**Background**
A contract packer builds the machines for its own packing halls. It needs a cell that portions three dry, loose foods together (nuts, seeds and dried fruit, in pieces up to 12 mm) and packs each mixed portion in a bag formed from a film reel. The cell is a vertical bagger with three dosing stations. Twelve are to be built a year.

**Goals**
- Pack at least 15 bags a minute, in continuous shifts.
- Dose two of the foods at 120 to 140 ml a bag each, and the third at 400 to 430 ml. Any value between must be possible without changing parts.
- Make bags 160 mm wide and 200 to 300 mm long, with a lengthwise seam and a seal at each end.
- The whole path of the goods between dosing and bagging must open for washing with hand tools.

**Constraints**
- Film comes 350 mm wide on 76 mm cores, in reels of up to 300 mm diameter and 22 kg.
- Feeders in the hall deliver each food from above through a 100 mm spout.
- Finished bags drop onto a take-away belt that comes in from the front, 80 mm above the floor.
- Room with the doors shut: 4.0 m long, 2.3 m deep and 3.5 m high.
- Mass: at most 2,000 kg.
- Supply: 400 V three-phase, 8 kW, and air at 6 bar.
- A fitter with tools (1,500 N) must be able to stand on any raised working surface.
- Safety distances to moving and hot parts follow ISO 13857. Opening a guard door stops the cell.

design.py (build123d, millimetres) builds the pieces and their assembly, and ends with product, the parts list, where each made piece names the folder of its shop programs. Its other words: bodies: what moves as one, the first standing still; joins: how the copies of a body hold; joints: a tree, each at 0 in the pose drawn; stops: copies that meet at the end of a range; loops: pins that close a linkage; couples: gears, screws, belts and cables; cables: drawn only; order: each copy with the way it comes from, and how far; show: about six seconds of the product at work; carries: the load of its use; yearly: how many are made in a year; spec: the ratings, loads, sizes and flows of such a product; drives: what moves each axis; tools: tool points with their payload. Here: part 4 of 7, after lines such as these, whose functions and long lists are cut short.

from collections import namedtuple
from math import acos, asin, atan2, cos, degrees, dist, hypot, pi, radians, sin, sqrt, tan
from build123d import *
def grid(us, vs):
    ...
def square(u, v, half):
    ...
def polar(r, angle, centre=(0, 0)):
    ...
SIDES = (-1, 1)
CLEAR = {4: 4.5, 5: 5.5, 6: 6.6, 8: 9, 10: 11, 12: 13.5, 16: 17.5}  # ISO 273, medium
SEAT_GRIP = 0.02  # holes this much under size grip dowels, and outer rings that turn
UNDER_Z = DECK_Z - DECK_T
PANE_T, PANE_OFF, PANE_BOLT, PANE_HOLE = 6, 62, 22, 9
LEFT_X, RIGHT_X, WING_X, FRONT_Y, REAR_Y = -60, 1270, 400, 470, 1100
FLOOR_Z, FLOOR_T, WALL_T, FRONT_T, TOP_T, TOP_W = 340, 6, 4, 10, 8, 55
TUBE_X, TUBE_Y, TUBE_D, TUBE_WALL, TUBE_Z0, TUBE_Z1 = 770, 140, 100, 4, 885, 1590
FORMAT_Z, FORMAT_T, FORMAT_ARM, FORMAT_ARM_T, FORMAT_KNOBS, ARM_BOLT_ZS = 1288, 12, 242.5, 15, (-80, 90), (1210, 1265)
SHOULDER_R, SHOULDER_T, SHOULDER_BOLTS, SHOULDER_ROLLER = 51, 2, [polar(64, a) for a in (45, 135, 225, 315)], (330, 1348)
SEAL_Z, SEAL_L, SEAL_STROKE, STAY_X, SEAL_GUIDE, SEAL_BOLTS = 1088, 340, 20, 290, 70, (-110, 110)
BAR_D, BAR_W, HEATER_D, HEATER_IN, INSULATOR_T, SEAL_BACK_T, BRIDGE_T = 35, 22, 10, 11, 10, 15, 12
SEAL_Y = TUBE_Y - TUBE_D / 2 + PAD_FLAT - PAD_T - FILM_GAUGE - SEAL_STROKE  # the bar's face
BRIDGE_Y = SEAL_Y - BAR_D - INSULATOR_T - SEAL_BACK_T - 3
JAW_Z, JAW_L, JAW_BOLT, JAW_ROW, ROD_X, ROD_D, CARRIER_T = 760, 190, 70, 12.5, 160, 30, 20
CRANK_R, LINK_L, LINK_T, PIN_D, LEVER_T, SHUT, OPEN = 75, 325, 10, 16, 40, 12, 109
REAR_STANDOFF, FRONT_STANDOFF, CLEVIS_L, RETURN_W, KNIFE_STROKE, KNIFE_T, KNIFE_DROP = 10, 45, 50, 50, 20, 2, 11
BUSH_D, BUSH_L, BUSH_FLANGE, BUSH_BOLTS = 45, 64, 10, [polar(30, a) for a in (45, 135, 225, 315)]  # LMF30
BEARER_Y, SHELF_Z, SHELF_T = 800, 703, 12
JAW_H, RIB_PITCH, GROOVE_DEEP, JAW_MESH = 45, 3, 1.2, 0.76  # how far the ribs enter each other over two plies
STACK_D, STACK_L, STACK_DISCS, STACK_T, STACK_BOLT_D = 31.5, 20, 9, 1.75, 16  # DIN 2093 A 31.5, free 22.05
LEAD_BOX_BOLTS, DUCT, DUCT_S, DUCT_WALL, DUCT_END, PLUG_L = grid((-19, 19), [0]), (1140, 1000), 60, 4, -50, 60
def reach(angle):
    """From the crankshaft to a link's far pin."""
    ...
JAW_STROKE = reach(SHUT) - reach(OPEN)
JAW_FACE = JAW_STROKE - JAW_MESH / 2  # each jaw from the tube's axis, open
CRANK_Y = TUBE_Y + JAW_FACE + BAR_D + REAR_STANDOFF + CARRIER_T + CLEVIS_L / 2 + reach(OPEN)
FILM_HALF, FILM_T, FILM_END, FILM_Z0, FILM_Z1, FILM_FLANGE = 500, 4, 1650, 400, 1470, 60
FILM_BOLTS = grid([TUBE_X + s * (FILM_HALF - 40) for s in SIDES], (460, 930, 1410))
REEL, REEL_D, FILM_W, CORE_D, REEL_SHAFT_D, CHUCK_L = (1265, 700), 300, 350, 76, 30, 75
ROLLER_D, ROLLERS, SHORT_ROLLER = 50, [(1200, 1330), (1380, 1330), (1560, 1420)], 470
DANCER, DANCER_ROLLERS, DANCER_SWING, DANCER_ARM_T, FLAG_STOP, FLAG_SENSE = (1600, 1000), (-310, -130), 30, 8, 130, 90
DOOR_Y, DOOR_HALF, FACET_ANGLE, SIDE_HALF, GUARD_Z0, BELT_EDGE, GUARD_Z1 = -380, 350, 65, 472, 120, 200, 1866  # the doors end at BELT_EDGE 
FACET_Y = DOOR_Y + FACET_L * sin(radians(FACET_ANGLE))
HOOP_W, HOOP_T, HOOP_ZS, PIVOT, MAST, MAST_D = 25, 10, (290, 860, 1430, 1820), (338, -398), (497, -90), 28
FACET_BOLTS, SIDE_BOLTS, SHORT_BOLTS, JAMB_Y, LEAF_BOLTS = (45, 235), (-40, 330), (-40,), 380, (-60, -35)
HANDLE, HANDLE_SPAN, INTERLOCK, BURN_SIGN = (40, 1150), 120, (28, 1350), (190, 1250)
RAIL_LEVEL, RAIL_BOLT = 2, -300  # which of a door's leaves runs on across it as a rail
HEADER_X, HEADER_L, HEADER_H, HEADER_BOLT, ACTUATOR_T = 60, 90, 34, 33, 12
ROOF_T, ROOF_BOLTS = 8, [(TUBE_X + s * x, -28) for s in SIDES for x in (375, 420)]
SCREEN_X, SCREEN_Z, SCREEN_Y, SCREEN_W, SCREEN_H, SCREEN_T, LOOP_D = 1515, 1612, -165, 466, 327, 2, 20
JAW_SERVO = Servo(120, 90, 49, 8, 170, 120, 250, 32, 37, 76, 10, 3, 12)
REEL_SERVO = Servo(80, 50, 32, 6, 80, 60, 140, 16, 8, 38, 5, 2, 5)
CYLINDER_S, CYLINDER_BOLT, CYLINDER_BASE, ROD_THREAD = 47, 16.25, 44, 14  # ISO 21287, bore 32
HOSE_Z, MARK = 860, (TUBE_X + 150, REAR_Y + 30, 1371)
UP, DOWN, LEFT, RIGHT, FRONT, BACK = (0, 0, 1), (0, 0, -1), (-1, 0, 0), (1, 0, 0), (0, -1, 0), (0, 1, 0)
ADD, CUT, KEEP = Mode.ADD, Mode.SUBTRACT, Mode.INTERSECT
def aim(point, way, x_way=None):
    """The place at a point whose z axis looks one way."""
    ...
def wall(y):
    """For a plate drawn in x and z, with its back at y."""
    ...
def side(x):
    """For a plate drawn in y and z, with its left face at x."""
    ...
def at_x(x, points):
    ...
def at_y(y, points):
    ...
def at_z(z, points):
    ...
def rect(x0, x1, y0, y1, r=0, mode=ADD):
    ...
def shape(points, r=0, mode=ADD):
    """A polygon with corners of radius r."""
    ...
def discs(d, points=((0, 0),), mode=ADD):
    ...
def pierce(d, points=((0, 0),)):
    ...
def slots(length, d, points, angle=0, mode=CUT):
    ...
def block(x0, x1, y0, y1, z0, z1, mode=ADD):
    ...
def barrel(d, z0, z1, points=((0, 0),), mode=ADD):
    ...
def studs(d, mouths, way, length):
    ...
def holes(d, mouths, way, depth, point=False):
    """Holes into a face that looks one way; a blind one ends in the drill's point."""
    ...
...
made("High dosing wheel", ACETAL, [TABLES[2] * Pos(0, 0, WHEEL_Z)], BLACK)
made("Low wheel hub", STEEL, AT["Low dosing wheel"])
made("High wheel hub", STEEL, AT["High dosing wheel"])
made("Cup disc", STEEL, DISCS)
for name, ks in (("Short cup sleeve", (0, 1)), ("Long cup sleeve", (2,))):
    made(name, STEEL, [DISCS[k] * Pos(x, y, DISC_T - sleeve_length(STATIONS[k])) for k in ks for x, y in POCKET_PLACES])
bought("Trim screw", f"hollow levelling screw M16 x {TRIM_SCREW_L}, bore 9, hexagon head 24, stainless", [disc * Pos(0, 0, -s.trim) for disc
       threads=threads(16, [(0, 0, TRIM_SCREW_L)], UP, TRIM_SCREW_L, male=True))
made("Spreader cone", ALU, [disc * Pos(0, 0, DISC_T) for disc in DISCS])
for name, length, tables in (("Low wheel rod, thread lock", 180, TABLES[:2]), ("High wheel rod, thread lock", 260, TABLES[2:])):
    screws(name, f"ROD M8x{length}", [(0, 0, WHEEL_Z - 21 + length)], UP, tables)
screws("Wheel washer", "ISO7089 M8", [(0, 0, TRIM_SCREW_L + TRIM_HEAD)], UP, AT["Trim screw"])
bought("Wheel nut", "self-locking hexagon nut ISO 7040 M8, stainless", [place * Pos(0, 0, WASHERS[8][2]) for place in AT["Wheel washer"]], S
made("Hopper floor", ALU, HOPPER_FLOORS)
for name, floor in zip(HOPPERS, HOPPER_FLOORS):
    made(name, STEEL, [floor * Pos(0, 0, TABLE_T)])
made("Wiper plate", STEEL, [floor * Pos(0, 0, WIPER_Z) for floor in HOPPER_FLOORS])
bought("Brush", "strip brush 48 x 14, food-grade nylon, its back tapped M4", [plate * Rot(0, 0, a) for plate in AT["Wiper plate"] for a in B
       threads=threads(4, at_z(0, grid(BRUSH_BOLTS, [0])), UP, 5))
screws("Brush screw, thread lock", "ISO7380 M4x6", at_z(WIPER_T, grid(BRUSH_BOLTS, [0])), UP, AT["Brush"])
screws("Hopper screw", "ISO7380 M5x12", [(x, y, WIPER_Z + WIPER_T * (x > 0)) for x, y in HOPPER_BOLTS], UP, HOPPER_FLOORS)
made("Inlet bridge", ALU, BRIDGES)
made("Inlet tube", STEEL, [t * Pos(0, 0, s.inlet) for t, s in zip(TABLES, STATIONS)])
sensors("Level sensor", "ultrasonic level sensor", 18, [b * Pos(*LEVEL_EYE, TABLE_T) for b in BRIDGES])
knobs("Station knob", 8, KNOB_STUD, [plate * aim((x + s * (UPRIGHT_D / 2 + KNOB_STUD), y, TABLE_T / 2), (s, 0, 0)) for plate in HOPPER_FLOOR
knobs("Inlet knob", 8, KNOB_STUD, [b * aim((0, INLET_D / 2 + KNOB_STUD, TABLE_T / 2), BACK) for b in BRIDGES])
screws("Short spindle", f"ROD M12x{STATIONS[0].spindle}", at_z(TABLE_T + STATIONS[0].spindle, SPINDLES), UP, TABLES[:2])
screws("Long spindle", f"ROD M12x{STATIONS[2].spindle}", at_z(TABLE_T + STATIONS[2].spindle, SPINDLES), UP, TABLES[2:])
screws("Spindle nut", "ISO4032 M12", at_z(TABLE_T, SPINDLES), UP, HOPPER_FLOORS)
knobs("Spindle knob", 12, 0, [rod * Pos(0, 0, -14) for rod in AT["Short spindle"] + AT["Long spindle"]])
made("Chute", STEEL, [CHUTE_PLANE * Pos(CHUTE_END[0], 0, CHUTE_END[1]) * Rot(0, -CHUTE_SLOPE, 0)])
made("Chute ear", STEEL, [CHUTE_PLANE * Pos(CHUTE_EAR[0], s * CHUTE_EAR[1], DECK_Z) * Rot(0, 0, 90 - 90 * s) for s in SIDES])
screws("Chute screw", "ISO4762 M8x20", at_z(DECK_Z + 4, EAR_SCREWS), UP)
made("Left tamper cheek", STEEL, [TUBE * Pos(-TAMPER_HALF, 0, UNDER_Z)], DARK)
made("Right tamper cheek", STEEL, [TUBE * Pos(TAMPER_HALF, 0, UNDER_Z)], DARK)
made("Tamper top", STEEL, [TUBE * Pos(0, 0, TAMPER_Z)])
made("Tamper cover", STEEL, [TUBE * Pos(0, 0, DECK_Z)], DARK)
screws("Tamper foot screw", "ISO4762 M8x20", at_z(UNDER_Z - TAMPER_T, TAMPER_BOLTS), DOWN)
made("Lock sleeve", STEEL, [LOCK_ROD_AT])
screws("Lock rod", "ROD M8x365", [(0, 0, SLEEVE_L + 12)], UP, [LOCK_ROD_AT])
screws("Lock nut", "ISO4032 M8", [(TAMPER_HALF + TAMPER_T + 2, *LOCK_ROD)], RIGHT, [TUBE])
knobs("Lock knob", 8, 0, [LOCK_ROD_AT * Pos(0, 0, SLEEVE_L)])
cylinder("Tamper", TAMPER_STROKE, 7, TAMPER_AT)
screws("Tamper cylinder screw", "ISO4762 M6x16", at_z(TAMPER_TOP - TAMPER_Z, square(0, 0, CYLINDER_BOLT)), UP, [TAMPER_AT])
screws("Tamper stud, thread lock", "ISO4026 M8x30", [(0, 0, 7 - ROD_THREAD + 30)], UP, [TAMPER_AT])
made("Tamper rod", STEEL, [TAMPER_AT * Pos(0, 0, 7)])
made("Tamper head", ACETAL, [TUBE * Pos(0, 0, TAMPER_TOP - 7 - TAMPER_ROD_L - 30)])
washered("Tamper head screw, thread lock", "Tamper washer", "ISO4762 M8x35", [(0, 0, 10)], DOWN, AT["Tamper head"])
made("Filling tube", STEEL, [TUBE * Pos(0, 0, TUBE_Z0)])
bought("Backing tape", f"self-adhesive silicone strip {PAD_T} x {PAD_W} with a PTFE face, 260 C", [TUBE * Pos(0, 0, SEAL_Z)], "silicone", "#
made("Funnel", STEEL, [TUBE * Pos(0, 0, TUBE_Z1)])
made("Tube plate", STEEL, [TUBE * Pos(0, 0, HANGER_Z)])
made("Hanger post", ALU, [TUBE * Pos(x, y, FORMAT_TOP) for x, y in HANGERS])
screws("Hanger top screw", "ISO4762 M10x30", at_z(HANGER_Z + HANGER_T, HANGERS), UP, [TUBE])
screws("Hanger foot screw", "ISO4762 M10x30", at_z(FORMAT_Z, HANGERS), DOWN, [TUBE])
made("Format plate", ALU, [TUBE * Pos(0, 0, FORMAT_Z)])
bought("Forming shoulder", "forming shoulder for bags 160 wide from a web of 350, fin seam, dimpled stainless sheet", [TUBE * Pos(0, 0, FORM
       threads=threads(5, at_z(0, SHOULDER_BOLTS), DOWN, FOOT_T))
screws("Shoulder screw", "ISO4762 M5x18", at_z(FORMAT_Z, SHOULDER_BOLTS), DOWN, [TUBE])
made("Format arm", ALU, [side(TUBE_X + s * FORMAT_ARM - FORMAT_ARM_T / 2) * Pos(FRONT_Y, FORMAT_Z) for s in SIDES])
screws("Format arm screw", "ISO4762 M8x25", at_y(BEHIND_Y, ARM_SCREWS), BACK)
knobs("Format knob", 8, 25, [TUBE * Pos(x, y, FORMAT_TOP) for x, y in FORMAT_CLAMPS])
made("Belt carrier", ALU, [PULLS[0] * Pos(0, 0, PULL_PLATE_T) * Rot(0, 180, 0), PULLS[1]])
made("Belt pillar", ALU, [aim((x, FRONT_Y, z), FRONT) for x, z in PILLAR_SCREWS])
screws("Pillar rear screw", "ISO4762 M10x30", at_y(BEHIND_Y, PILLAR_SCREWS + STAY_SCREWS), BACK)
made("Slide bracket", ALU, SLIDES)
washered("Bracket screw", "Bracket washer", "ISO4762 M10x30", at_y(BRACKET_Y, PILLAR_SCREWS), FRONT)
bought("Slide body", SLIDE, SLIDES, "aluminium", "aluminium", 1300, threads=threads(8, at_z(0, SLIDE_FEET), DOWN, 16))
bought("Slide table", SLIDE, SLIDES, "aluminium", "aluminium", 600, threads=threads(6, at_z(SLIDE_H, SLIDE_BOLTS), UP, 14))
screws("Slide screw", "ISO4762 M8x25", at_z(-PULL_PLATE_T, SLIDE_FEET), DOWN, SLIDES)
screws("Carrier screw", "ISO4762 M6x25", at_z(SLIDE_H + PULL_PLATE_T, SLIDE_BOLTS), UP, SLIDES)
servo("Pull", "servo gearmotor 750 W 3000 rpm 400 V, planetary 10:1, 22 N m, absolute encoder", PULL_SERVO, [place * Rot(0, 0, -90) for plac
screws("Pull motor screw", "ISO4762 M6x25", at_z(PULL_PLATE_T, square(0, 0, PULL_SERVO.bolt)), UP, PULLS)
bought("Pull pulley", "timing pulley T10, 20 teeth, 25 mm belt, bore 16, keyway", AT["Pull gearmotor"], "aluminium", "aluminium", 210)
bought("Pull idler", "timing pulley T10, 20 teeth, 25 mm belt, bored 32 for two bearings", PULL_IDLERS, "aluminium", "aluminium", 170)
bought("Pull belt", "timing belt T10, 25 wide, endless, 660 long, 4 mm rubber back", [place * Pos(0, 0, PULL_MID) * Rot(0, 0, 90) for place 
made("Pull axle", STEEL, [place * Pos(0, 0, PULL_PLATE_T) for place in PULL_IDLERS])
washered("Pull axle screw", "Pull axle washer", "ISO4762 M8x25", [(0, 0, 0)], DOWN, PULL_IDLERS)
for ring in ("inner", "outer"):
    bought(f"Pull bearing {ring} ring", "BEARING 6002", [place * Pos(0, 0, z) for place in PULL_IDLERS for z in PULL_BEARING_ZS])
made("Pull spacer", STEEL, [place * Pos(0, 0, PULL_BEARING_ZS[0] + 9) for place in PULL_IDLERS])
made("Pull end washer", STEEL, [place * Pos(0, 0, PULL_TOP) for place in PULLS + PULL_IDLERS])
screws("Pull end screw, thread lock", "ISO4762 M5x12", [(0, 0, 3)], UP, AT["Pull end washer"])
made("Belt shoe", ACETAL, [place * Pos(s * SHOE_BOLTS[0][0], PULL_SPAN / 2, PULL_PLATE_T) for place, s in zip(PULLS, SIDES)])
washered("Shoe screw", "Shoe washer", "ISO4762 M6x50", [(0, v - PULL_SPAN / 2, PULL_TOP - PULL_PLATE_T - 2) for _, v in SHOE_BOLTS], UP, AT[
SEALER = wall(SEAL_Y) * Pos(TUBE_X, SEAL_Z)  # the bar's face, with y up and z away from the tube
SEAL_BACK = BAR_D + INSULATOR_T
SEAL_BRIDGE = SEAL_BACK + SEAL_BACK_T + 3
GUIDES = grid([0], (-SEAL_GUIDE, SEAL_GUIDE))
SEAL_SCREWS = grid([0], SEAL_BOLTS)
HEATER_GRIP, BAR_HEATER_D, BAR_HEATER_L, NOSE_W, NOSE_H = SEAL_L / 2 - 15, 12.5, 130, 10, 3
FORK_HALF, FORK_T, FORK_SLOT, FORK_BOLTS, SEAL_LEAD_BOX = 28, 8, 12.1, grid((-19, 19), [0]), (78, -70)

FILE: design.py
def make_guide_fork():
    """About the lower guide, which may move along its slot."""
    with BuildPart() as p:
        with BuildSketch():
            rect(-FORK_HALF, FORK_HALF, -12, 20, 3)
            slots(20, FORK_SLOT, [(0, -7)], 90)
            pierce(CLEAR[5], FORK_BOLTS)
        extrude(amount=FORK_T)
    return p.part


def make_seal_guide():
    return pillar(12, 55, 6, 0)


def make_seal_bridge():
    with BuildPart() as p:
        with BuildSketch():
            rect(-STAY_X - 25, STAY_X + 25, -30, 30, 10)
            rect(-30, 30, -SEAL_GUIDE - 20, SEAL_GUIDE + 20, 10)
            pierce(CLEAR[8], [(s * STAY_X, 0) for s in SIDES])
            pierce(14, GUIDES[1:])
            pierce(16, [(0, 0), GUIDES[0]])
            pierce(5, [(u, -SEAL_GUIDE) for u, _ in FORK_BOLTS])
        extrude(amount=BRIDGE_T)
        sunk(6, at_z(0, square(0, 0, CYLINDER_BOLT)), DOWN, BRIDGE_T)
        lead_in(14, at_z(BRIDGE_T, GUIDES[1:]), UP)
    return p.part


def make_seal_stay():
    return pillar(25, FRONT_Y - BRIDGE_Y, 10, 8)


def make_heater(d, length):
    """A cartridge whose leads leave at z = 0."""
    with BuildPart() as p:
        barrel(d - 0.03, -length, 0)
        barrel(6, 0, 8)
    return p.part


def make_probe():
    with BuildPart() as p:
        barrel(6, -9, 0)
        with BuildSketch():
            RegularPolygon(5, 6, major_radius=False)
        extrude(amount=5)
        barrel(5, 5, 16)
    return p.part


made("Sealing bar", "brass C360", [SEALER], "brass")
made("Bar insulator", "phenolic laminate", [SEALER * Pos(u, v, BAR_D) for u, v in SEAL_SCREWS], "#8a5a2b plastic")  # a grade for 180 C, as are the fork and the jaws' standoffs
made("Bar carrier", ALU, [SEALER * Pos(0, 0, SEAL_BACK)])
screws("Sealing bar screw, thread lock", "ISO4762 M6x35", at_z(SEAL_BACK + SEAL_BACK_T, SEAL_SCREWS), UP, [SEALER])
made("Seal guide", STEEL, [SEALER * Pos(u, v, SEAL_BACK + SEAL_BACK_T) for u, v in GUIDES])
screws("Seal guide screw, thread lock", "ISO10642 M6x25", at_z(SEAL_BACK, GUIDES), DOWN, [SEALER])
made("Seal bridge", STEEL, [SEALER * Pos(0, 0, SEAL_BRIDGE)])
bought("Seal guide bush", "flanged plain bush 12 x 14 x 12, flange 20, plastic for 200 C", [SEALER * Pos(*GUIDES[1], SEAL_BRIDGE + BRIDGE_T)], "PEEK", BLACK, 1)
made("Guide fork", "phenolic laminate", [SEALER * Pos(*GUIDES[0], SEAL_BRIDGE + BRIDGE_T)], "#8a5a2b plastic")
washered("Fork screw", "Fork washer", "ISO7380 M5x20", at_z(FORK_T, FORK_BOLTS), UP, AT["Guide fork"], wide=True)
cylinder("Sealer", SEAL_STROKE + 5, BRIDGE_T + 3, SEALER * aim((0, 0, SEAL_BRIDGE + BRIDGE_T), DOWN, LEFT))
screws("Sealer cylinder screw", "ISO10642 M6x25", at_z(SEAL_BRIDGE, square(0, 0, CYLINDER_BOLT)), DOWN, [SEALER])
screws("Sealer rod screw, thread lock", "ISO10642 M8x25", [(0, 0, SEAL_BACK)], DOWN, [SEALER])
made("Seal stay", STEEL, [aim((x, FRONT_Y, z), FRONT) for x, z in STAY_SCREWS])
knobs("Bridge knob", 8, 25, [SEALER * Pos(s * STAY_X, 0, SEAL_BRIDGE + BRIDGE_T) for s in SIDES])
bought("Bar heater", f"cartridge heater {BAR_HEATER_D} x {BAR_HEATER_L}, 230 V 500 W, with earth lead", [SEALER * aim((0, s * (SEAL_L / 2 - 2), HEATER_IN), (0, s, 0)) for s in SIDES], "stainless steel", "stainless steel", 75)

# ---------------------------------------------------------------- Cross jaws and knife
# A double lever pushes the rear jaw by two links, and by two more the return bar, which draws the front jaw on two rods.
# The jaws meet 12 degrees short of dead centre, where 150 N m presses them together with 3.9 kN.
# Two stacks of disc springs, preloaded to 3.5 kN together, let the front jaw give and tilt over the fin.
# The jaws are shut on each other before their screws are tightened, so that ribs and knife slots line up.

CRANK = Pos(TUBE_X, CRANK_Y, JAW_Z)
CRANK_PINS = [polar(CRANK_R, OPEN - 90), polar(CRANK_R, OPEN + 90)]
FAR_PINS = [(0, -reach(OPEN)), (0, reach(OPEN))]
REAR_JAW = aim((TUBE_X, TUBE_Y + JAW_FACE, JAW_Z), BACK, LEFT)  # each jaw's face, with y up and z away from the film
FRONT_JAW = aim((TUBE_X, TUBE_Y - JAW_FACE, JAW_Z), FRONT, RIGHT)
PROBE_X = 45
JAW_SCREWS = grid((-JAW_BOLT, JAW_BOLT), (-JAW_ROW, JAW_ROW))
REAR_BACK, FRONT_BACK = BAR_D + REAR_STANDOFF, BAR_D + FRONT_STANDOFF
ROD_START = TUBE_Y - JAW_FACE - FRONT_BACK
ROD_L = CRANK_Y + reach(OPEN) - RETURN_W / 2 - ROD_START
CLEVIS_SCREWS = grid((-19, 19), [0])
LINK_Z = LEVER_T / 2 + 1.25
PIN_HALF, PIN_PLAY, CLIP_D, CLIP_END = LINK_Z + LINK_T + 0.25, 0.02, 12, 4.5
KNIFE_SLOTS = {True: (3, 22), False: (4, 18)}  # width and depth, in the front jaw and the rear one
KNIFE_STEM, STEM_WINDOW, KNIFE_GUIDES = 22, 6, grid((-40, 40), [0])
LEAD_BOX_X, GLAND = 110, (45, 0, 17)
HOLDER_Z, HOLDER_L = FRONT_BACK - 24, 20
KNIFE_SCREWS = grid((-15, 15), [HOLDER_L / 2])


def jaw_grooves(front):
    """Places and depths; the rear jaw's lie half a pitch off the front one's, and its first pair leads the knife in."""
    row = [(RIB_PITCH * (k + (0.5 if front else 1)), GROOVE_DEEP) for k in range(8 if front else 7)] + ([] if front else [(RIB_PITCH / 2, 2)])
    return sorted((s * y, deep) for y, deep in row for s in SIDES)


def make_jaw_bar(front):
    """One block for both seams, with a heater behind each; its ribbed face lies on z = 0."""
    wide, deep = KNIFE_SLOTS[front]
    with BuildPart() as p:
        block(-JAW_L / 2, JAW_L / 2, -JAW_H / 2, JAW_H / 2, 0, BAR_D)
        with BuildSketch(Plane.YZ):
            for y, depth in jaw_grooves(front):
                shape([(y - depth, 0), (y + depth, 0), (y, depth)])
            rect(-wide / 2, wide / 2, 0, deep)
        extrude(amount=JAW_L / 2, both=True, mode=CUT)
        if front:
            with BuildSketch(Plane.XY.offset(deep - 1)):
                slots(2 * KNIFE_STEM + 2, STEM_WINDOW, [(0, 0)], mode=ADD)
            extrude(amount=BAR_D, mode=CUT)
        for s in SIDES:
            holes(HEATER_D, [(JAW_L / 2, s * JAW_ROW, HEATER_IN)], RIGHT, JAW_L)
            holes(4, [(0, s * JAW_H / 2, HEATER_IN)], (0, s, 0), JAW_H / 2 - JAW_ROW)
        tapped(6, at_z(BAR_D, [*JAW_SCREWS, (PROBE_X, JAW_ROW)]), UP, 12)
    return p.part


def make_jaw_standoff(length):
    return washer(20, CLEAR[6], length)


def make_jaw_carrier(front):
    with BuildPart() as p:
        with BuildSketch():
            SlotCenterToCenter(2 * ROD_X, 80)
            pierce(CLEAR[6], JAW_SCREWS)
            pierce(13, [(PROBE_X, JAW_ROW)])  # for the probe
            if front:
                pierce(STACK_BOLT_D + 0.25, grid((-ROD_X, ROD_X), [0]))
                pierce(16, [(0, -KNIFE_DROP)])
                pierce(14, [(u, -KNIFE_DROP) for u, _ in KNIFE_GUIDES])
            else:
                pierce(BUSH_D + 0.4, grid((-ROD_X, ROD_X), [0]))
                pierce(6, [(s * ROD_X + u, v) for s in SIDES for u, v in BUSH_BOLTS])
        extrude(amount=CARRIER_T)
        if front:
            sunk(6, at_z(0, square(0, -KNIFE_DROP, CYLINDER_BOLT)), DOWN, CARRIER_T)
            lead_in(14, [(u, -KNIFE_DROP, CARRIER_T) for u, _ in KNIFE_GUIDES], UP)
        else:
            sunk(8, at_z(0, CLEVIS_SCREWS), DOWN, CARRIER_T)
        tapped(4, [((1 if front else -1) * LEAD_BOX_X + u, 40, CARRIER_T / 2) for u, _ in LEAD_BOX_BOLTS], BACK, 8)
    return p.part


def make_disc_stack():
    """Discs in series, as fitted; the first bears with its rim, the last with its bore."""
    step, bore = STACK_L / STACK_DISCS, STACK_BOLT_D / 2 + 0.15
    cone = step - STACK_T + 0.02
    with BuildPart() as p:
        for k in range(STACK_DISCS):
            z = k * (STACK_L - step - 0.02) / (STACK_DISCS - 1)
            inner, outer = (z, z + cone) if k % 2 else (z + cone, z)
            revolve(turned([(bore, inner), (STACK_D / 2, outer), (STACK_D / 2, outer + STACK_T), (bore, inner + STACK_T)]), Axis.Z)
    return p.part


def make_lead_box():
    """Joins the heaters' and the probe's leads to one flexing cable, which its gland grips; its screws, each in a well, earth the carrier."""
    with BuildPart() as p:
        block(-25, 25, -15, 15, 0, 26)
        studs(16, [GLAND], LEFT, GLAND[0] - 25)
        holes(8, at_z(26, LEAD_BOX_BOLTS), UP, 23)
        holes(CLEAR[4], at_z(3, LEAD_BOX_BOLTS), UP, 3)
    return p.part


# Each heated unit's socket lies beside the middle of its stroke, so that its cable needs little slack and can't reach between the jaws.
JAW_SOCKET_YS = (TUBE_Y + JAW_FACE + REAR_BACK + CARRIER_T / 2 - JAW_STROKE / 2, TUBE_Y - JAW_FACE - FRONT_BACK - CARRIER_T / 2 + JAW_STROKE / 2)
SOCKETS = [*(((0, round(y), -DUCT_S / 2), DOWN) for y in JAW_SOCKET_YS), ((-DUCT_S / 2, round(SEAL_Y - SEAL_BACK - SEAL_BACK_T - GLAND[2] + SEAL_STROKE / 2), 0), LEFT)]


def make_lead_duct():
    """Leads the heaters' cables from the cabinet to their sockets."""
    with BuildPart() as p:
        extrude(wall(FRONT_Y) * box_tube(DUCT_S, DUCT_S, DUCT_WALL), FRONT_Y - DUCT_END, FRONT)
        for mouth, way in SOCKETS:
            holes(20, [mouth], way, DUCT_WALL)
    return p.part


def make_duct_plug():
    inside = DUCT_S - 2 * DUCT_WALL + 0.1  # over its ribs
    with BuildPart() as p:
        for size, r, length in ((DUCT_S, 2 * DUCT_WALL, 4), (inside, DUCT_WALL, -12)):
            with BuildSketch():
                RectangleRounded(size, size, r)
            extrude(amount=length)
    return p.part


def make_heater_socket():
    with BuildPart() as p:
        barrel(20, -10, 0)
        barrel(27, 0, 4)
        barrel(23, 4, 18)
    return p.part


def make_heater_plug():
    """On its socket's axis, with coupling nut and cable clamp."""
    with BuildPart() as p:
        revolve(turned([(11.5, 8), (14, 8), (14, 26), (12, 28), (12, PLUG_L - 14), (9, PLUG_L - 12), (9, PLUG_L), (0, PLUG_L), (0, 18), (11.5, 18)]), Axis.Z)
    return p.part


def make_clevis_block():
    with BuildPart() as p:
        block(-30, 30, -CLEVIS_L / 2, CLEVIS_L / 2, -LEVER_T / 2, LEVER_T / 2)
        holes(PIN_D, [(0, 0, LEVER_T / 2)], UP, LEVER_T)
        lead_in(PIN_D, [(0, 0, LEVER_T / 2)], UP)
        tapped(8, at_y(-CLEVIS_L / 2, CLEVIS_SCREWS), FRONT, 20)
    return p.part


def make_return_bar():
    with BuildPart() as p:
        block(-ROD_X - 20, ROD_X + 20, -RETURN_W / 2, RETURN_W / 2, -LEVER_T / 2, LEVER_T / 2)
        holes(PIN_D, [(0, 0, LEVER_T / 2)], UP, LEVER_T)
        lead_in(PIN_D, [(0, 0, LEVER_T / 2)], UP)
        holes(CLEAR[12], at_y(RETURN_W / 2, grid((-ROD_X, ROD_X), [0])), BACK, RETURN_W)
    return p.part


def make_jaw_rod():
    return pillar(ROD_D, ROD_L, 12, 12)


def make_linear_bush():
    """Its flange stands on z = 0, its body goes down."""
    with BuildPart() as p:
        barrel(74, 0, BUSH_FLANGE)
        barrel(BUSH_D, BUSH_FLANGE - BUSH_L, 0)
        barrel(ROD_D + 0.02, -BUSH_L, BUSH_FLANGE, mode=CUT)
        holes(CLEAR[6], at_z(BUSH_FLANGE, BUSH_BOLTS), UP, BUSH_FLANGE)
        holes(11, at_z(BUSH_FLANGE, BUSH_BOLTS), UP, 6)
    return p.part


def make_crank_lever():
    with BuildPart() as p:
        with BuildSketch():
            SlotCenterToCenter(2 * CRANK_R, 56, rotation=90)
            pierce(PIN_D, grid([0], (-CRANK_R, CRANK_R)))
        extrude(amount=LEVER_T / 2, both=True)
        keyed_bore(JAW_SERVO, -LEVER_T / 2, LEVER_T / 2)
        lead_in(PIN_D, at_z(LEVER_T / 2, grid([0], (-CRANK_R, CRANK_R))), UP)
    return p.part


def make_crank_washer():
    return washer(44, CLEAR[12], 6)


def make_link():
    with BuildPart() as p:
        with BuildSketch():
            slots(LINK_L, 40, [(LINK_L / 2, 0)], mode=ADD)
            pierce(PIN_D + 2, [(0, 0), (LINK_L, 0)])
        extrude(amount=LINK_T / 2, both=True)
        lead_in(PIN_D + 2, at_z(LINK_T / 2, [(0, 0), (LINK_L, 0)]), UP)
    return p.part


def make_link_pin():
    """Headed, with a groove for a DIN 6799 clip."""
    r, low, end = (PIN_D - PIN_PLAY) / 2, -PIN_HALF, -PIN_HALF - CLIP_END
    with BuildPart() as p:
        revolve(turned([(0, end), (r - 0.8, end), (r, end + 0.8), (r, low - 1.35), (CLIP_D / 2, low - 1.35), (CLIP_D / 2, low), (r, low),
                        (r, PIN_HALF), (11, PIN_HALF), (11, PIN_HALF + 5.5), (10.5, PIN_HALF + 6), (0, PIN_HALF + 6)]), Axis.Z)
    return p.part


def make_clip():
    with BuildPart() as p:
        with BuildSketch():
            discs(23)
            pierce(12)
            rect(0, 12, -5, 5, mode=CUT)
        extrude(amount=1.3)
    return p.part


def make_knife_holder():
    """About the piston rod, which meets it at z = 20; the blade lies on its top."""
    top = KNIFE_DROP - KNIFE_T / 2
    with BuildPart() as p:
        block(-50, 50, -10, top, 0, HOLDER_L)
        sunk(8, [(0, 0, 0)], DOWN, HOLDER_L)
        sunk(6, at_z(0, KNIFE_GUIDES), DOWN, HOLDER_L)
        tapped(4, at_y(top, KNIFE_SCREWS), BACK, 10)
    return p.part


def make_knife_guide():
    return pillar(12, 50, 6, 0)


KNIFE_HALF, KNIFE_TIP, KNIFE_BEVEL, KNIFE_WIDE, TOOTH_PITCH, TOOTH_DEEP = 85, 4 - HOLDER_Z, 25, 17, 10, 4
KNIFE_EDGE = [(x, KNIFE_TIP + TOOTH_DEEP * (k % 2)) for k, x in enumerate(range(-KNIFE_HALF, KNIFE_HALF + 1, TOOTH_PITCH // 2))]


def make_knife():
    """Saw teeth, each flank ground down to its gullet; drawn from the holder's front edge, its stem goes through the front jaw."""
    lean = KNIFE_T / tan(radians(KNIFE_BEVEL)) * hypot(TOOTH_PITCH / 2, TOOTH_DEEP) / (TOOTH_PITCH / 2)
    with BuildPart() as p:
        with BuildSketch():
            shape([*KNIFE_EDGE, (KNIFE_HALF, KNIFE_TIP + KNIFE_WIDE), (-KNIFE_HALF, KNIFE_TIP + KNIFE_WIDE)])
            rect(-KNIFE_STEM, KNIFE_STEM, KNIFE_TIP + KNIFE_WIDE - 5, HOLDER_L, 2)
            pierce(CLEAR[4], KNIFE_SCREWS)
        extrude(amount=KNIFE_T)
        with BuildSketch():
            shape([*KNIFE_EDGE, (KNIFE_HALF, KNIFE_TIP - 2 * lean), (-KNIFE_HALF, KNIFE_TIP - 2 * lean)])
        extrude(amount=hypot(lean, KNIFE_T), dir=(0, lean, KNIFE_T), mode=CUT)
    return p.part


# Chute, two guides and a hood make a closed tunnel through the guard's floor. From the guard's lower edge, an arm's way through it to the jaws is over 850 (ISO 13857).
BAG_SLOPE, BAG_CHUTE_L, BAG_CHUTE_HALF, BAG_TAB, BAG_TOP, BAG_KNEE, BAG_HOOD_L = 40, 640, 115, 20, 640, (TUBE_Y - 90, 320), 160
BAG_HALF, BAG_MOUTH = BAG_CHUTE_HALF - 8, polar(-BAG_HOOD_L, BAG_SLOPE, BAG_KNEE)
BAG_CHUTE = Pos(TUBE_X, FRONT_Y - 1, BAG_CHUTE_SCREWS[0][1] - BAG_TAB) * Rot(BAG_SLOPE, 0, 0) * Pos(0, 0, -1)


def make_bag_chute():
    """Drawn on its slope, from the knee; it hangs by a tab and leans on the front plate with two gussets."""
    knee, up, half = (0, 1), 90 - BAG_SLOPE, BAG_CHUTE_HALF - 1
    heel = polar(1, -BAG_SLOPE, knee)
    with BuildPart() as p:
        extrude(Plane.XZ.offset(8) * bent([(-half, -120), (-half, 1), (half, 1), (half, -120)], 2, 2), BAG_CHUTE_L - 8, FRONT)
        with BuildSketch(Plane.YZ):
            shape([heel, polar(-130, up, heel), (-BAG_CHUTE_L, -14), (-BAG_CHUTE_L, -130), (heel[0], -130)])
        extrude(amount=BAG_CHUTE_HALF, both=True, mode=CUT)
        extrude(Plane.YZ * bent([(-20, 1), knee, polar(2 * BAG_TAB, up, knee)], 2, 2), BAG_CHUTE_HALF - 6, both=True)
        holes(CLEAR[6], [(x - TUBE_X, *polar(BAG_TAB, up, heel)) for x, _ in BAG_CHUTE_SCREWS], (0, *polar(1, -BAG_SLOPE)), 2)
    return p.part


def make_bag_guide():
    """A side of the tunnel, drawn in y and z; it stands on the chute."""
    high, low = ((BAG_CHUTE * Pos(0, y, 2)).position for y in (-10, -BAG_CHUTE_L))
    lip, front = polar(6, BAG_SLOPE + 90, BAG_MOUTH), BAG_KNEE[0] - 6
    with BuildPart() as p:
        with BuildSketch():
            shape([(low.Y, low.Z), (high.Y, high.Z), (high.Y, BAG_TOP), (front, BAG_TOP), (front, lip[1] + (front - lip[0]) * tan(radians(BAG_SLOPE))), lip], 3)
        extrude(amount=2)
    return p.part


def make_bag_hood():
    """The tunnel's front wall and roof, about its knee."""
    with BuildPart() as p:
        extrude(Plane.YZ * bent([(-1, BAG_TOP - BAG_KNEE[1]), (-1, 0), polar(-BAG_HOOD_L, BAG_SLOPE, (-1, 0))], 2, 2), BAG_HALF, both=True)
    return p.part


servo("Jaw", "servo gearmotor 2 kW 3000 rpm 400 V, planetary 25:1, 150 N m, brake 12 N m, absolute encoder", JAW_SERVO, [Pos(TUBE_X, CRANK_Y, SHELF_Z)], 21)

AT["Jaw output"] = [AT["Jaw gearmotor"][0] * Rot(0, 0, OPEN)]
screws("Jaw motor screw, thread lock", "ISO10642 M8x25", at_z(SHELF_Z + SHELF_T, square(TUBE_X, CRANK_Y, JAW_SERVO.bolt)), UP)
made("Crank lever", "steel C45", [CRANK * Rot(0, 0, OPEN)], "blackened steel")
made("Crank washer", STEEL, [CRANK * Pos(0, 0, LEVER_T / 2)])
screws("Crank screw, thread lock", "ISO4762 M12x30", [(0, 0, 6)], UP, AT["Crank washer"])
LINKS = [CRANK * Pos(*a) * Rot(0, 0, degrees(atan2(b[1] - a[1], b[0] - a[0]))) for a, b in zip(CRANK_PINS, FAR_PINS)]
made("Link", STEEL, [place * Pos(0, 0, s * (LINK_Z + LINK_T / 2)) * Rot(90 + 90 * s, 0, 0) for place in LINKS for s in SIDES])
bought("Link bush", "flanged plain bush 16 x 18 x 11, flange 24, plastic", [place * aim((x, 0, s * LINK_Z), (0, 0, -s)) for place in LINKS for s in SIDES for x in (0, LINK_L)], "acetal", BLACK, 1.2)
made("Link pin", "alloy steel 42CrMo4", [CRANK * Pos(*q) for q in CRANK_PINS + FAR_PINS], "blackened steel")
bought("Pin clip", "DIN6799 12", [pin * Pos(0, 0, -PIN_HALF - 1.325) * Rot(0, 0, 180) for pin in AT["Link pin"]])
made("Clevis block", STEEL, [CRANK * Pos(*FAR_PINS[0])])
made("Return bar", STEEL, [CRANK * Pos(*FAR_PINS[1])])
bought("Jaw rod", f"precision shaft {ROD_D} h6 x {ROD_L:.0f}, hardened and ground, both ends tapped M12", [aim((x, ROD_START, z), BACK) for x, z in JAW_RODS], "hardened shaft steel", "steel", 5150,
       threads=threads(12, [(0, 0, 0)], DOWN, 30) + threads(12, [(0, 0, ROD_L)], UP, 30))
screws("Return bar screw, thread lock", "ISO4762 M12x70", at_y(ROD_START + ROD_L + RETURN_W, JAW_RODS), BACK)
bought("Disc spring stack", f"{STACK_DISCS} disc springs DIN 2093 A {STACK_D} in series, 22 free, {STACK_L} fitted", [aim(q, FRONT) for q in at_y(ROD_START - CARRIER_T, JAW_RODS)], "spring steel", "blackened steel", 70)
bought("Front carrier screw, thread lock", f"shoulder screw ISO 7379, M12, shoulder {STACK_BOLT_D} across and {CARRIER_T + STACK_L} long", [aim(q, FRONT) for q in at_y(ROD_START, JAW_RODS)], "steel", "blackened steel", 110,
       threads=threads(12, [(0, 0, 0)], UP, 18, male=True))
BUSH = "flanged linear ball bearing, size LMF30, self-aligning, 1570 N"
bought("Frame bush", BUSH, [aim((x, y, z), way, RIGHT) for y, way in ((FRONT_Y, FRONT), (BEARER_Y + FRONT_T, BACK)) for x, z in JAW_RODS], "steel", "steel", 470)
bought("Carrier bush", BUSH, [REAR_JAW * Pos(s * ROD_X, 0, REAR_BACK + CARRIER_T) for s in SIDES], "steel", "steel", 470)
screws("Frame bush screw, thread lock", "ISO4762 M6x16", at_z(BUSH_FLANGE - 6, BUSH_BOLTS), UP, AT["Frame bush"])
screws("Carrier bush screw, thread lock", "ISO4762 M6x16", at_z(BUSH_FLANGE - 6, BUSH_BOLTS), UP, AT["Carrier bush"])
screws("Clevis screw, thread lock", "ISO10642 M8x35", at_z(REAR_BACK, CLEVIS_SCREWS), DOWN, [REAR_JAW])
bought("Jaw heater", "cartridge heater 10 x 180, 230 V 400 W, with earth lead", [jaw * aim((s * (JAW_L / 2 - 5), v, HEATER_IN), (s, 0, 0)) for jaw, s in zip((REAR_JAW, FRONT_JAW), SIDES) for v in (-JAW_ROW, JAW_ROW)],
       "stainless steel", "stainless steel", 60)
for jaw in (REAR_JAW, FRONT_JAW):
    for s in SIDES:
        screws("Heater set screw", "ISO4026 M4x6", [(0, s * (JAW_ROW + HEATER_D / 2 + 6), HEATER_IN)], (0, s, 0), [jaw])
screws("Heater set screw", "ISO4026 M4x6", [(BAR_HEATER_D / 2 + 6, s * HEATER_GRIP, HEATER_IN) for s in SIDES], RIGHT, [SEALER])
for which, jaw, back, screw in (("Rear", REAR_JAW, REAR_BACK, 40), ("Front", FRONT_JAW, FRONT_BACK, 75)):
    made(f"{which} jaw bar", "alloy steel 42CrMo4", [jaw], "nickel")
    made(f"{which} jaw carrier", STEEL, [jaw * Pos(0, 0, back)])
    made(f"{which} standoff", "phenolic laminate", [jaw * Pos(u, v, BAR_D) for u, v in JAW_SCREWS], "#8a5a2b plastic")
    screws(f"{which} jaw screw, thread lock", f"ISO4762 M6x{screw}", at_z(back + CARRIER_T, JAW_SCREWS), UP, [jaw])
bought("Temperature probe", "screw-in twin thermocouple type J, M6", [*(jaw * Pos(PROBE_X, JAW_ROW, BAR_D) for jaw in (REAR_JAW, FRONT_JAW)), SEALER * aim((BAR_W / 2, 0, 18), RIGHT)],
       "stainless steel", "stainless steel", 6, threads=threads(6, [(0, 0, 0)], UP, 9, male=True))
bought("Lead box", "terminal box 50 x 30 x 26, die-cast, with ceramic terminals, earth screw and cable glands",
       [jaw * aim((s * LEAD_BOX_X, 40, back + CARRIER_T / 2), BACK, (s, 0, 0)) for jaw, s, back in zip((REAR_JAW, FRONT_JAW), SIDES, (REAR_BACK, FRONT_BACK))]
       + [SEALER * Pos(*SEAL_LEAD_BOX, SEAL_BACK + SEAL_BACK_T)], "aluminium", "aluminium", 70)
screws("Lead box screw, thread lock", "ISO4762 M4x10", at_z(3, LEAD_BOX_BOLTS), UP, AT["Lead box"])
made("Lead duct", STEEL, [Pos(DUCT[0], 0, DUCT[1])], DARK)
bought("Duct plug", f"ribbed plastic plug for square tube {DUCT_S} x {DUCT_WALL}", [wall(DUCT_END) * Pos(*DUCT)], "LDPE", BLACK, 25)
bought("Heater socket", "panel socket M23, keyed, 3 power and 4 thermocouple contacts, 250 V 16 A, IP67, thread M20x1.5", [AT["Lead duct"][0] * aim(*q) for q in SOCKETS], "brass", "nickel", 45,
       threads=threads(20, [(0, 0, 0)], UP, 10, male=True, pitch=1.5) + threads(23, [(0, 0, 18)], UP, 12, male=True, pitch=1))
bought("Heater plug", "cable plug M23, keyed, 3 power and 4 thermocouple contacts, 250 V 16 A, IP67, with cable clamp", AT["Heater socket"], "brass", "nickel", 90, threads=threads(23, [(0, 0, 8)], DOWN, 10, pitch=1))
KNIFE_LINE = FRONT_JAW * Pos(0, -KNIFE_DROP)
cylinder("Knife", KNIFE_STROKE, FRONT_BACK + CARRIER_T - HOLDER_Z - HOLDER_L, KNIFE_LINE * aim((0, 0, FRONT_BACK + CARRIER_T), DOWN, FRONT))
screws("Knife cylinder screw, thread lock", "ISO10642 M6x30", at_z(FRONT_BACK, square(0, 0, CYLINDER_BOLT)), DOWN, [KNIFE_LINE])
made("Knife holder", ALU, [KNIFE_LINE * Pos(0, 0, HOLDER_Z)])
screws("Holder screw, thread lock", "ISO10642 M8x30", [(0, 0, 0)], DOWN, AT["Knife holder"])
made("Knife guide", STEEL, [KNIFE_LINE * Pos(u, v, HOLDER_Z + HOLDER_L) for u, v in KNIFE_GUIDES])
screws("Knife guide screw, thread lock", "ISO10642 M6x30", at_z(0, KNIFE_GUIDES), DOWN, AT["Knife holder"])
bought("Knife guide bush", "flanged plain bush 12 x 14 x 17, flange 20, plastic for 200 C", [KNIFE_LINE * Pos(u, v, FRONT_BACK + CARRIER_T) for u, v in KNIFE_GUIDES], "PEEK", BLACK, 1.2)
made("Knife", "stainless steel 420", [FRONT_JAW * aim((0, -KNIFE_T / 2, HOLDER_Z), BACK, LEFT)], "stainless steel")
screws("Knife screw, thread lock", "ISO4762 M4x10", at_z(KNIFE_T, KNIFE_SCREWS), UP, AT["Knife"])
made("Bag chute", STEEL, [BAG_CHUTE])
made("Bag guide", STEEL, [side(TUBE_X + s * (BAG_HALF + 1) - 1) for s in SIDES])
made("Bag hood", STEEL, [Pos(TUBE_X, *BAG_KNEE)])
screws("Bag chute screw", "ISO7380 M6x12", at_y(FRONT_Y - 2, BAG_CHUTE_SCREWS), FRONT)


# ---------------------------------------------------------------- Film carriage
# The film leaves the reel, winds over three rollers and the dancer's two, and passes through the housing to the shoulder.
# A lift trolley lowers the reel into the chucks: nothing fixed stands within 25 of their slots, so they draw no finger in.

FILM_IN = FILM_HALF - FILM_T
REEL_AT = Pos(TUBE_X, *REEL)
DANCER_AT = Pos(TUBE_X, *DANCER)
UCF_BOLTS = square(*REEL, 35)
FLAG_HALF, STOP_D, STOP_L = 20, 20, 26
JOURNAL_OUT = 12  # how far the dancer's shaft stands out of each side plate
STOP_OFF = degrees(asin((FLAG_HALF + STOP_D / 2) / FLAG_STOP))
DANCER_STOPS = [polar(FLAG_STOP, a, DANCER) for a in (180 + STOP_OFF, 180 - DANCER_SWING - STOP_OFF)]
DANCER_SENSORS = [polar(FLAG_SENSE, a, DANCER) for a in (180, 180 - DANCER_SWING)]
CHUCK_START, CHUCK_D, CRADLE_W, CRADLE_L = FILM_IN - 4, 50, REEL_SHAFT_D + 0.2, 37
REEL_HALF = CHUCK_START - CHUCK_L + 35
CHUCK_BOLT = REEL_HALF - 18
FLARE_Z, FLARE_ANGLE = 10, 20
CONE_HUB, COLLAR_GAP, COLLAR_T, COLLAR_JACKS = 45, 5, 20, grid([0], (-23, 23))

def make_film_side(right):
    """Its outer face lies on x = 0; a flange turns inward against the rear wall."""
    s, mid = (1 if right else -1), FILM_T / 2
    way = (s, 0, 0)
    with BuildPart() as p:
        extrude(Plane.XY.offset(FILM_Z0) * bent([(-s * FILM_FLANGE, REAR_Y + mid), (-s * mid, REAR_Y + mid), (-s * mid, FILM_END)], FILM_T, 8), FILM_Z1 - FILM_Z0, UP)
        holes(CLEAR[8], [(x - TUBE_X - s * FILM_HALF, REAR_Y + FILM_T, z) for x, z in FILM_BOLTS if s * (x - TUBE_X) > 0], BACK, FILM_T)
        holes(CLEAR[8], at_x(0, ROLLERS), way, FILM_T)
        holes(23, at_x(0, [DANCER]), way, FILM_T)
        if right:
            holes(30, at_x(0, [REEL]), way, FILM_T)
            holes(CLEAR[10], at_x(0, UCF_BOLTS), way, FILM_T)
        else:
            holes(REEL_SERVO.pilot + 0.3, at_x(0, [REEL]), way, FILM_T)
            holes(CLEAR[6], at_x(0, square(*REEL, REEL_SERVO.bolt)), way, FILM_T)
            holes(CLEAR[8], at_x(0, DANCER_STOPS), way, FILM_T)
            holes(12, at_x(0, DANCER_SENSORS), way, FILM_T)
    return p.part


def make_roller_axle(length):
    with BuildPart() as p:
        barrel(15, -length / 2, length / 2)
        for s in SIDES:
            holes(8, [(0, 0, s * length / 2)], (0, 0, s), 20)
    return p.part


def make_roller_shell(length):
    """A tube on two sealed bearings."""
    half = length / 2 - 5
    with BuildPart() as p:
        barrel(ROLLER_D, -half, half)
        barrel(ROLLER_D - 4, 15 - half, half - 15, mode=CUT)
        barrel(15.05, -half, half, mode=CUT)
    return p.part


def make_dancer_shaft():
    """Its journals run on through the bushes, so they stay in when a push spreads the side plates."""
    with BuildPart() as p:
        half, seat = FILM_HALF + JOURNAL_OUT, FILM_IN - 1.3
        revolve(turned([(0, -half), (9, -half), (9.98, 1 - half), (9.98, -seat), (12.5, -seat), (12.5, seat), (9.98, seat), (9.98, half - 1), (9, half), (0, half)]), Axis.Z)
    return p.part


def make_dancer_arm():
    with BuildPart() as p:
        with BuildSketch():
            slots(-DANCER_ROLLERS[0], 44, [(DANCER_ROLLERS[0] / 2, 0)], mode=ADD)
            pierce(25.3)
            pierce(CLEAR[8], grid(DANCER_ROLLERS, [0]))
        extrude(amount=DANCER_ARM_T)
    return p.part


def make_dancer_flag():
    """Swings between two stops, past two sensors."""
    with BuildPart() as p:
        with BuildSketch():
            slots(FLAG_STOP, 2 * FLAG_HALF, [(-FLAG_STOP / 2, 0)], mode=ADD)
            pierce(25.3)
        extrude(amount=4)
    return p.part


def make_chuck(driven):
    """About x, from its back at x = 0; the reel shaft is lowered into its flared slot and is screwed to the slot's floor."""
    with BuildPart() as p:
        studs(CHUCK_D, [(0, 0, 0)], RIGHT, CHUCK_L)
        with BuildSketch(Plane.YZ.offset(CHUCK_L)):
            slots(CHUCK_D, CRADLE_W, [(0, CHUCK_D / 2 + (CRADLE_W - REEL_SHAFT_D) / 2)], 90, ADD)
            flare = polar(CHUCK_D / 2, 90 - FLARE_ANGLE, (CRADLE_W / 2, FLARE_Z))
            shape([(CRADLE_W / 2, FLARE_Z), flare, (-flare[0], flare[1]), (-CRADLE_W / 2, FLARE_Z)])
        extrude(amount=-CRADLE_L, mode=CUT)
        holes(8, [(CHUCK_START - CHUCK_BOLT, 0, 0)], UP, 25)
        if driven:
            holes(REEL_SERVO.shaft, [(0, 0, 0)], LEFT, CHUCK_L - CRADLE_L)
            block(0, CHUCK_L - CRADLE_L, -REEL_SERVO.key / 2, REEL_SERVO.key / 2, 0, key_depth(REEL_SERVO), CUT)
            holes(6, [(15, 25, 0)], BACK, 25)
        else:
            studs(25, [(0, 0, 0)], LEFT, 48)
    return p.part


def make_reel_shaft():
    with BuildPart() as p:
        barrel(REEL_SHAFT_D, -REEL_HALF, REEL_HALF)
        holes(CLEAR[8], [(0, REEL_SHAFT_D / 2, s * CHUCK_BOLT) for s in SIDES], BACK, REEL_SHAFT_D)
    return p.part


def make_reel_cone():
    """Enters a 76 mm core, which meets it at z = 0."""
    r = REEL_SHAFT_D / 2 + 0.1
    with BuildPart() as p:
        revolve(turned([(r, -20), (CORE_D / 2 - 5, -20), (CORE_D / 2 + 5, 20), (30, 20), (30, CONE_HUB), (r, CONE_HUB)]), Axis.Z)
        holes(8, [(30, 0, 33)], RIGHT, 30)
    return p.part


def make_draw_collar():
    """Its two screws drive the right cone into the core; with 1 kN the cones hold 40 N m."""
    with BuildPart() as p:
        add(washer(70, REEL_SHAFT_D + 0.2, COLLAR_T))
        holes(8, at_z(COLLAR_T, COLLAR_JACKS), UP, COLLAR_T)
        holes(8, [(35, 0, COLLAR_T / 2)], RIGHT, 35)
    return p.part


def make_film_reel():
    with BuildPart() as p:
        barrel(REEL_D, -FILM_W / 2, FILM_W / 2)
        barrel(CORE_D, -FILM_W / 2, FILM_W / 2, mode=CUT)
    return p.part


def make_flange_bearing():
    """The housing and outer ring of a UCF205."""
    with BuildPart() as p:
        with BuildSketch():
            RectangleRounded(95, 95, 12)
            pierce(12, square(0, 0, 35))
        extrude(amount=14)
        revolve(turned([(0, 14), (34, 14), (32, 27), (0, 27)]), Axis.Z)
        barrel(33.8, 0, 27, mode=CUT)
    return p.part


def make_flange_bearing_ring():
    with BuildPart() as p:
        barrel(33.7, 1.7, 35.8)
        barrel(25, 0, 36, mode=CUT)
        holes(6, [(0, 16.85, 31)], BACK, 16)
    return p.part


def rollers(name, length, places):
    what = f"idler roller {ROLLER_D} x {length}, aluminium, two sealed bearings, axle tapped M8"
    bought(f"{name} roller axle", what, places, "steel", "zinc steel", 1.4 * length, threads=threads(8, [(0, 0, length / 2)], UP, 20) + threads(8, [(0, 0, -length / 2)], DOWN, 20))
    bought(f"{name} roller", what, places, "aluminium", "aluminium", 0.8 * length + 100)


made("Left film side", STEEL, [Pos(TUBE_X - FILM_HALF, 0, 0)], GREY)
made("Right film side", STEEL, [Pos(TUBE_X + FILM_HALF, 0, 0)], GREY)
screws("Film side screw", "ISO7380 M8x16", at_y(REAR_Y + FILM_T, FILM_BOLTS), BACK)
rollers("Long", 2 * FILM_IN, [aim(q, RIGHT) for q in at_x(TUBE_X, ROLLERS)])
rollers("Short", SHORT_ROLLER, [*(DANCER_AT * aim((0, y, 0), RIGHT) for y in DANCER_ROLLERS), aim((TUBE_X, *SHOULDER_ROLLER), RIGHT)])
for s in SIDES:
    screws("Long roller screw", "ISO7380 M8x20", at_x(TUBE_X + s * FILM_HALF, ROLLERS), (s, 0, 0))
    screws("Dancer roller screw", "ISO4762 M8x25", at_x(s * (SHORT_ROLLER / 2 + DANCER_ARM_T), grid(DANCER_ROLLERS, [0])), (s, 0, 0), [DANCER_AT])
    screws("Shoulder roller screw", "ISO4762 M8x30", at_x(TUBE_X + s * (SHORT_ROLLER / 2 + FORMAT_ARM_T), [SHOULDER_ROLLER]), (s, 0, 0))
made("Dancer shaft", STEEL, [DANCER_AT * side(0)])
made("Dancer arm", STEEL, [DANCER_AT * side(x) for x in (-SHORT_ROLLER / 2 - DANCER_ARM_T, SHORT_ROLLER / 2)])
made("Dancer flag", STEEL, [DANCER_AT * side(18 - FILM_IN)])
bought("Dancer bush", "flanged plain bush 20 x 23 x 7, flange 30, plastic", [DANCER_AT * aim((s * FILM_IN, 0, 0), (-s, 0, 0)) for s in SIDES], "acetal", BLACK, 2)
made("Dancer stop", STEEL, [aim(q, RIGHT) for q in at_x(TUBE_X - FILM_IN, DANCER_STOPS)])

screws("Dancer stop screw", "ISO4762 M8x40", [(0, 0, STOP_L)], UP, AT["Dancer stop"])
screws("Dancer stop nut", "ISO4032 M8", [(0, 0, -FILM_T)], DOWN, AT["Dancer stop"])
sensors("Dancer sensor", "inductive sensor", 12, [aim(q, LEFT) for q in at_x(TUBE_X - FILM_HALF, DANCER_SENSORS)])
UNWIND_AT = REEL_AT * aim((-FILM_HALF, 0, 0), RIGHT, UP)
servo("Unwind", "servo gearmotor 180 W 3000 rpm 400 V, planetary 30:1, 15 N m, brake 1 N m, encoder", REEL_SERVO, [UNWIND_AT], 3.6)
screws("Unwind motor screw", "ISO7380 M6x16", at_z(FILM_T, square(0, 0, REEL_SERVO.bolt)), UP, [UNWIND_AT])
made("Drive chuck", STEEL, [REEL_AT * Pos(-CHUCK_START, 0, 0)])
made("Idle chuck", STEEL, [REEL_AT * Pos(CHUCK_START, 0, 0) * Rot(0, 0, 180)])
screws("Chuck set screw, thread lock", "ISO4026 M6x16", [(15, REEL_SERVO.shaft / 2 + 16, 0)], BACK, AT["Drive chuck"])
UCF_AT = REEL_AT * side(FILM_HALF)
UCF = "four-bolt flange bearing UCF205 with set screw"
bought("Flange bearing", UCF, [UCF_AT], "cast iron", "#3b8fd0 paint", 745)
bought("Flange bearing ring", UCF, [UCF_AT], "steel", "steel", 86, threads=threads(6, [(0, 16.85, 31)], BACK, 4.3))
screws("Ring set screw", "ISO4026 M6x6", [(0, 18.5, 31)], BACK, [UCF_AT])
screws("Bearing bolt", "ISO4762 M10x30", at_x(TUBE_X + FILM_HALF + 14, UCF_BOLTS), RIGHT)
screws("Bearing nut", "ISO4032 M10", at_x(TUBE_X + FILM_IN, UCF_BOLTS), LEFT)
made("Reel shaft", STEEL, [REEL_AT * side(0)])
screws("Reel shaft screw", "ISO4762 M8x40", [(s * CHUCK_BOLT, 0, REEL_SHAFT_D / 2) for s in SIDES], UP, [REEL_AT])
made("Reel cone", ALU, [REEL_AT * aim((s * FILM_W / 2, 0, 0), (s, 0, 0), UP) for s in SIDES])
screws("Cone screw", "ISO4026 M8x16", [(REEL_SHAFT_D / 2 + 16, 0, 33)], RIGHT, AT["Reel cone"])
made("Draw collar", ALU, [AT["Reel cone"][1] * Pos(0, 0, CONE_HUB + COLLAR_GAP)])
screws("Collar set screw", "ISO4026 M8x20", [(REEL_SHAFT_D / 2 + 20, 0, COLLAR_T / 2)], RIGHT, AT["Draw collar"])
screws("Collar jack screw", "ISO4762 M8x30", at_z(30 - COLLAR_GAP, COLLAR_JACKS), UP, AT["Draw collar"])
bought("Film reel", f"reel of laminated film {FILM_W} wide, {CORE_D} core", [REEL_AT * side(0)], "PET", WHITE, 22000, prop=True)
made("Sensor tab", STEEL, [Pos(*MARK)], GREY)
sensors("Mark sensor", "print-mark sensor", 18, [aim(MARK, DOWN, RIGHT)])  # looks up from 11 at the web's printed underside, which becomes the bag's outside


def make_sensor_tab():
    with BuildPart() as p:
        with BuildSketch():
            rect(-20, 20, REAR_Y - MARK[1], 0)
            discs(40)
            pierce(18)
        extrude(amount=WALL_T)
    return p.part


def make_dancer_stop():
    return washer(STOP_D, 8.4, STOP_L)


# ---------------------------------------------------------------- Lower guard: a welded cage on each side, and two doors
# A clear floor shuts it round the bag tunnel; the line's take-away belt, which isn't part of the cell, runs in under the doors.

CORNER = (DOOR_HALF, DOOR_Y)
HOOP_MIDS = [z + HOOP_T / 2 for z in HOOP_ZS]
LEAF_ZS = [z + HOOP_T + 1.05 for z in HOOP_ZS]
LEAF_SCREWS = [(PIVOT[0] + u, z + HOOP_T / 2) for k, z in enumerate(LEAF_ZS) for u in (*LEAF_BOLTS, *[RAIL_BOLT] * (k == RAIL_LEVEL))]
LEAF_REACH, STOP_R, STOP_PIN, DOOR_SWING, PIVOT_L = DOOR_Y - PIVOT[1], 19, 8, 90, 12
HANDLE_SCREWS = [(HANDLE[0], HANDLE[1] + s * HANDLE_SPAN / 2) for s in SIDES]
HEADER_Z = UNDER_Z - ROOF_T - HEADER_H / 2 - 4
HEADER_SCREWS = [(HEADER_X + s * HEADER_BOLT, HEADER_Z) for s in SIDES]
HEADER_Y = DOOR_Y + PANE_T + ACTUATOR_T + HEADER_H / 2
INTERLOCK_SCREWS = [(INTERLOCK[0], INTERLOCK[1] + s * 35) for s in SIDES]
LOOP_HALF = (SCREEN_H - LOOP_D) / 2 - SCREEN_T
LOOP_OUT, LOOP_R = SCREEN_X + SCREEN_W / 2 + 25 - TUBE_X - MAST[0], 50
MAST_WALL, LOOP_WALL, LOOP_IN = 3, 4, 3
MAST_Z0, MAST_Z1 = HOOP_ZS[0] - 15, HOOP_ZS[-1] + 25


def handed(s, thickness):
    """For a flat piece drawn for the right side: on the left it lies upside down."""
    return Pos(TUBE_X, 0, 0) if s > 0 else Pos(TUBE_X, 0, thickness) * Rot(0, 180, 0)


def make_hoop(end, bolts):
    """A flat bar from the housing round the facet to a door's pivot."""
    out = SIDE_HALF + HOOP_W
    knee = FACET_Y - HOOP_W * tan(radians(45 - FACET_ANGLE / 2))
    with BuildPart() as p:
        with BuildSketch():
            shape([(SIDE_HALF, end), (SIDE_HALF, FACET_Y), CORNER, (DOOR_HALF - 2, DOOR_Y - 4), (PIVOT[0], DOOR_Y - 4), (PIVOT[0], PIVOT[1] - 14), (PIVOT[0] + 26, PIVOT[1] - 14),
                   (PIVOT[0] + 34, PIVOT[1] + 4), (out, knee), (out, end)])
            discs(28, [PIVOT])
            discs(2 * (MAST[0] - SIDE_HALF) - 1, [MAST])
            pierce(MAST_D + 0.3, [MAST])
            pierce(6, [PIVOT])
            pierce(STOP_PIN - SEAT_GRIP, [(PIVOT[0] + STOP_R, PIVOT[1])])
        extrude(amount=HOOP_T)
        tapped(6, [(SIDE_HALF + HOOP_W / 2, end, HOOP_T / 2)], BACK, 14)
        tapped(5, at_x(SIDE_HALF, grid(bolts, [HOOP_T / 2])), LEFT, 12)
        tapped(5, at_z(HOOP_T / 2, [polar(u, FACET_ANGLE, CORNER) for u in FACET_BOLTS]), (*polar(1, FACET_ANGLE + 90), 0), 12)
    return p.part
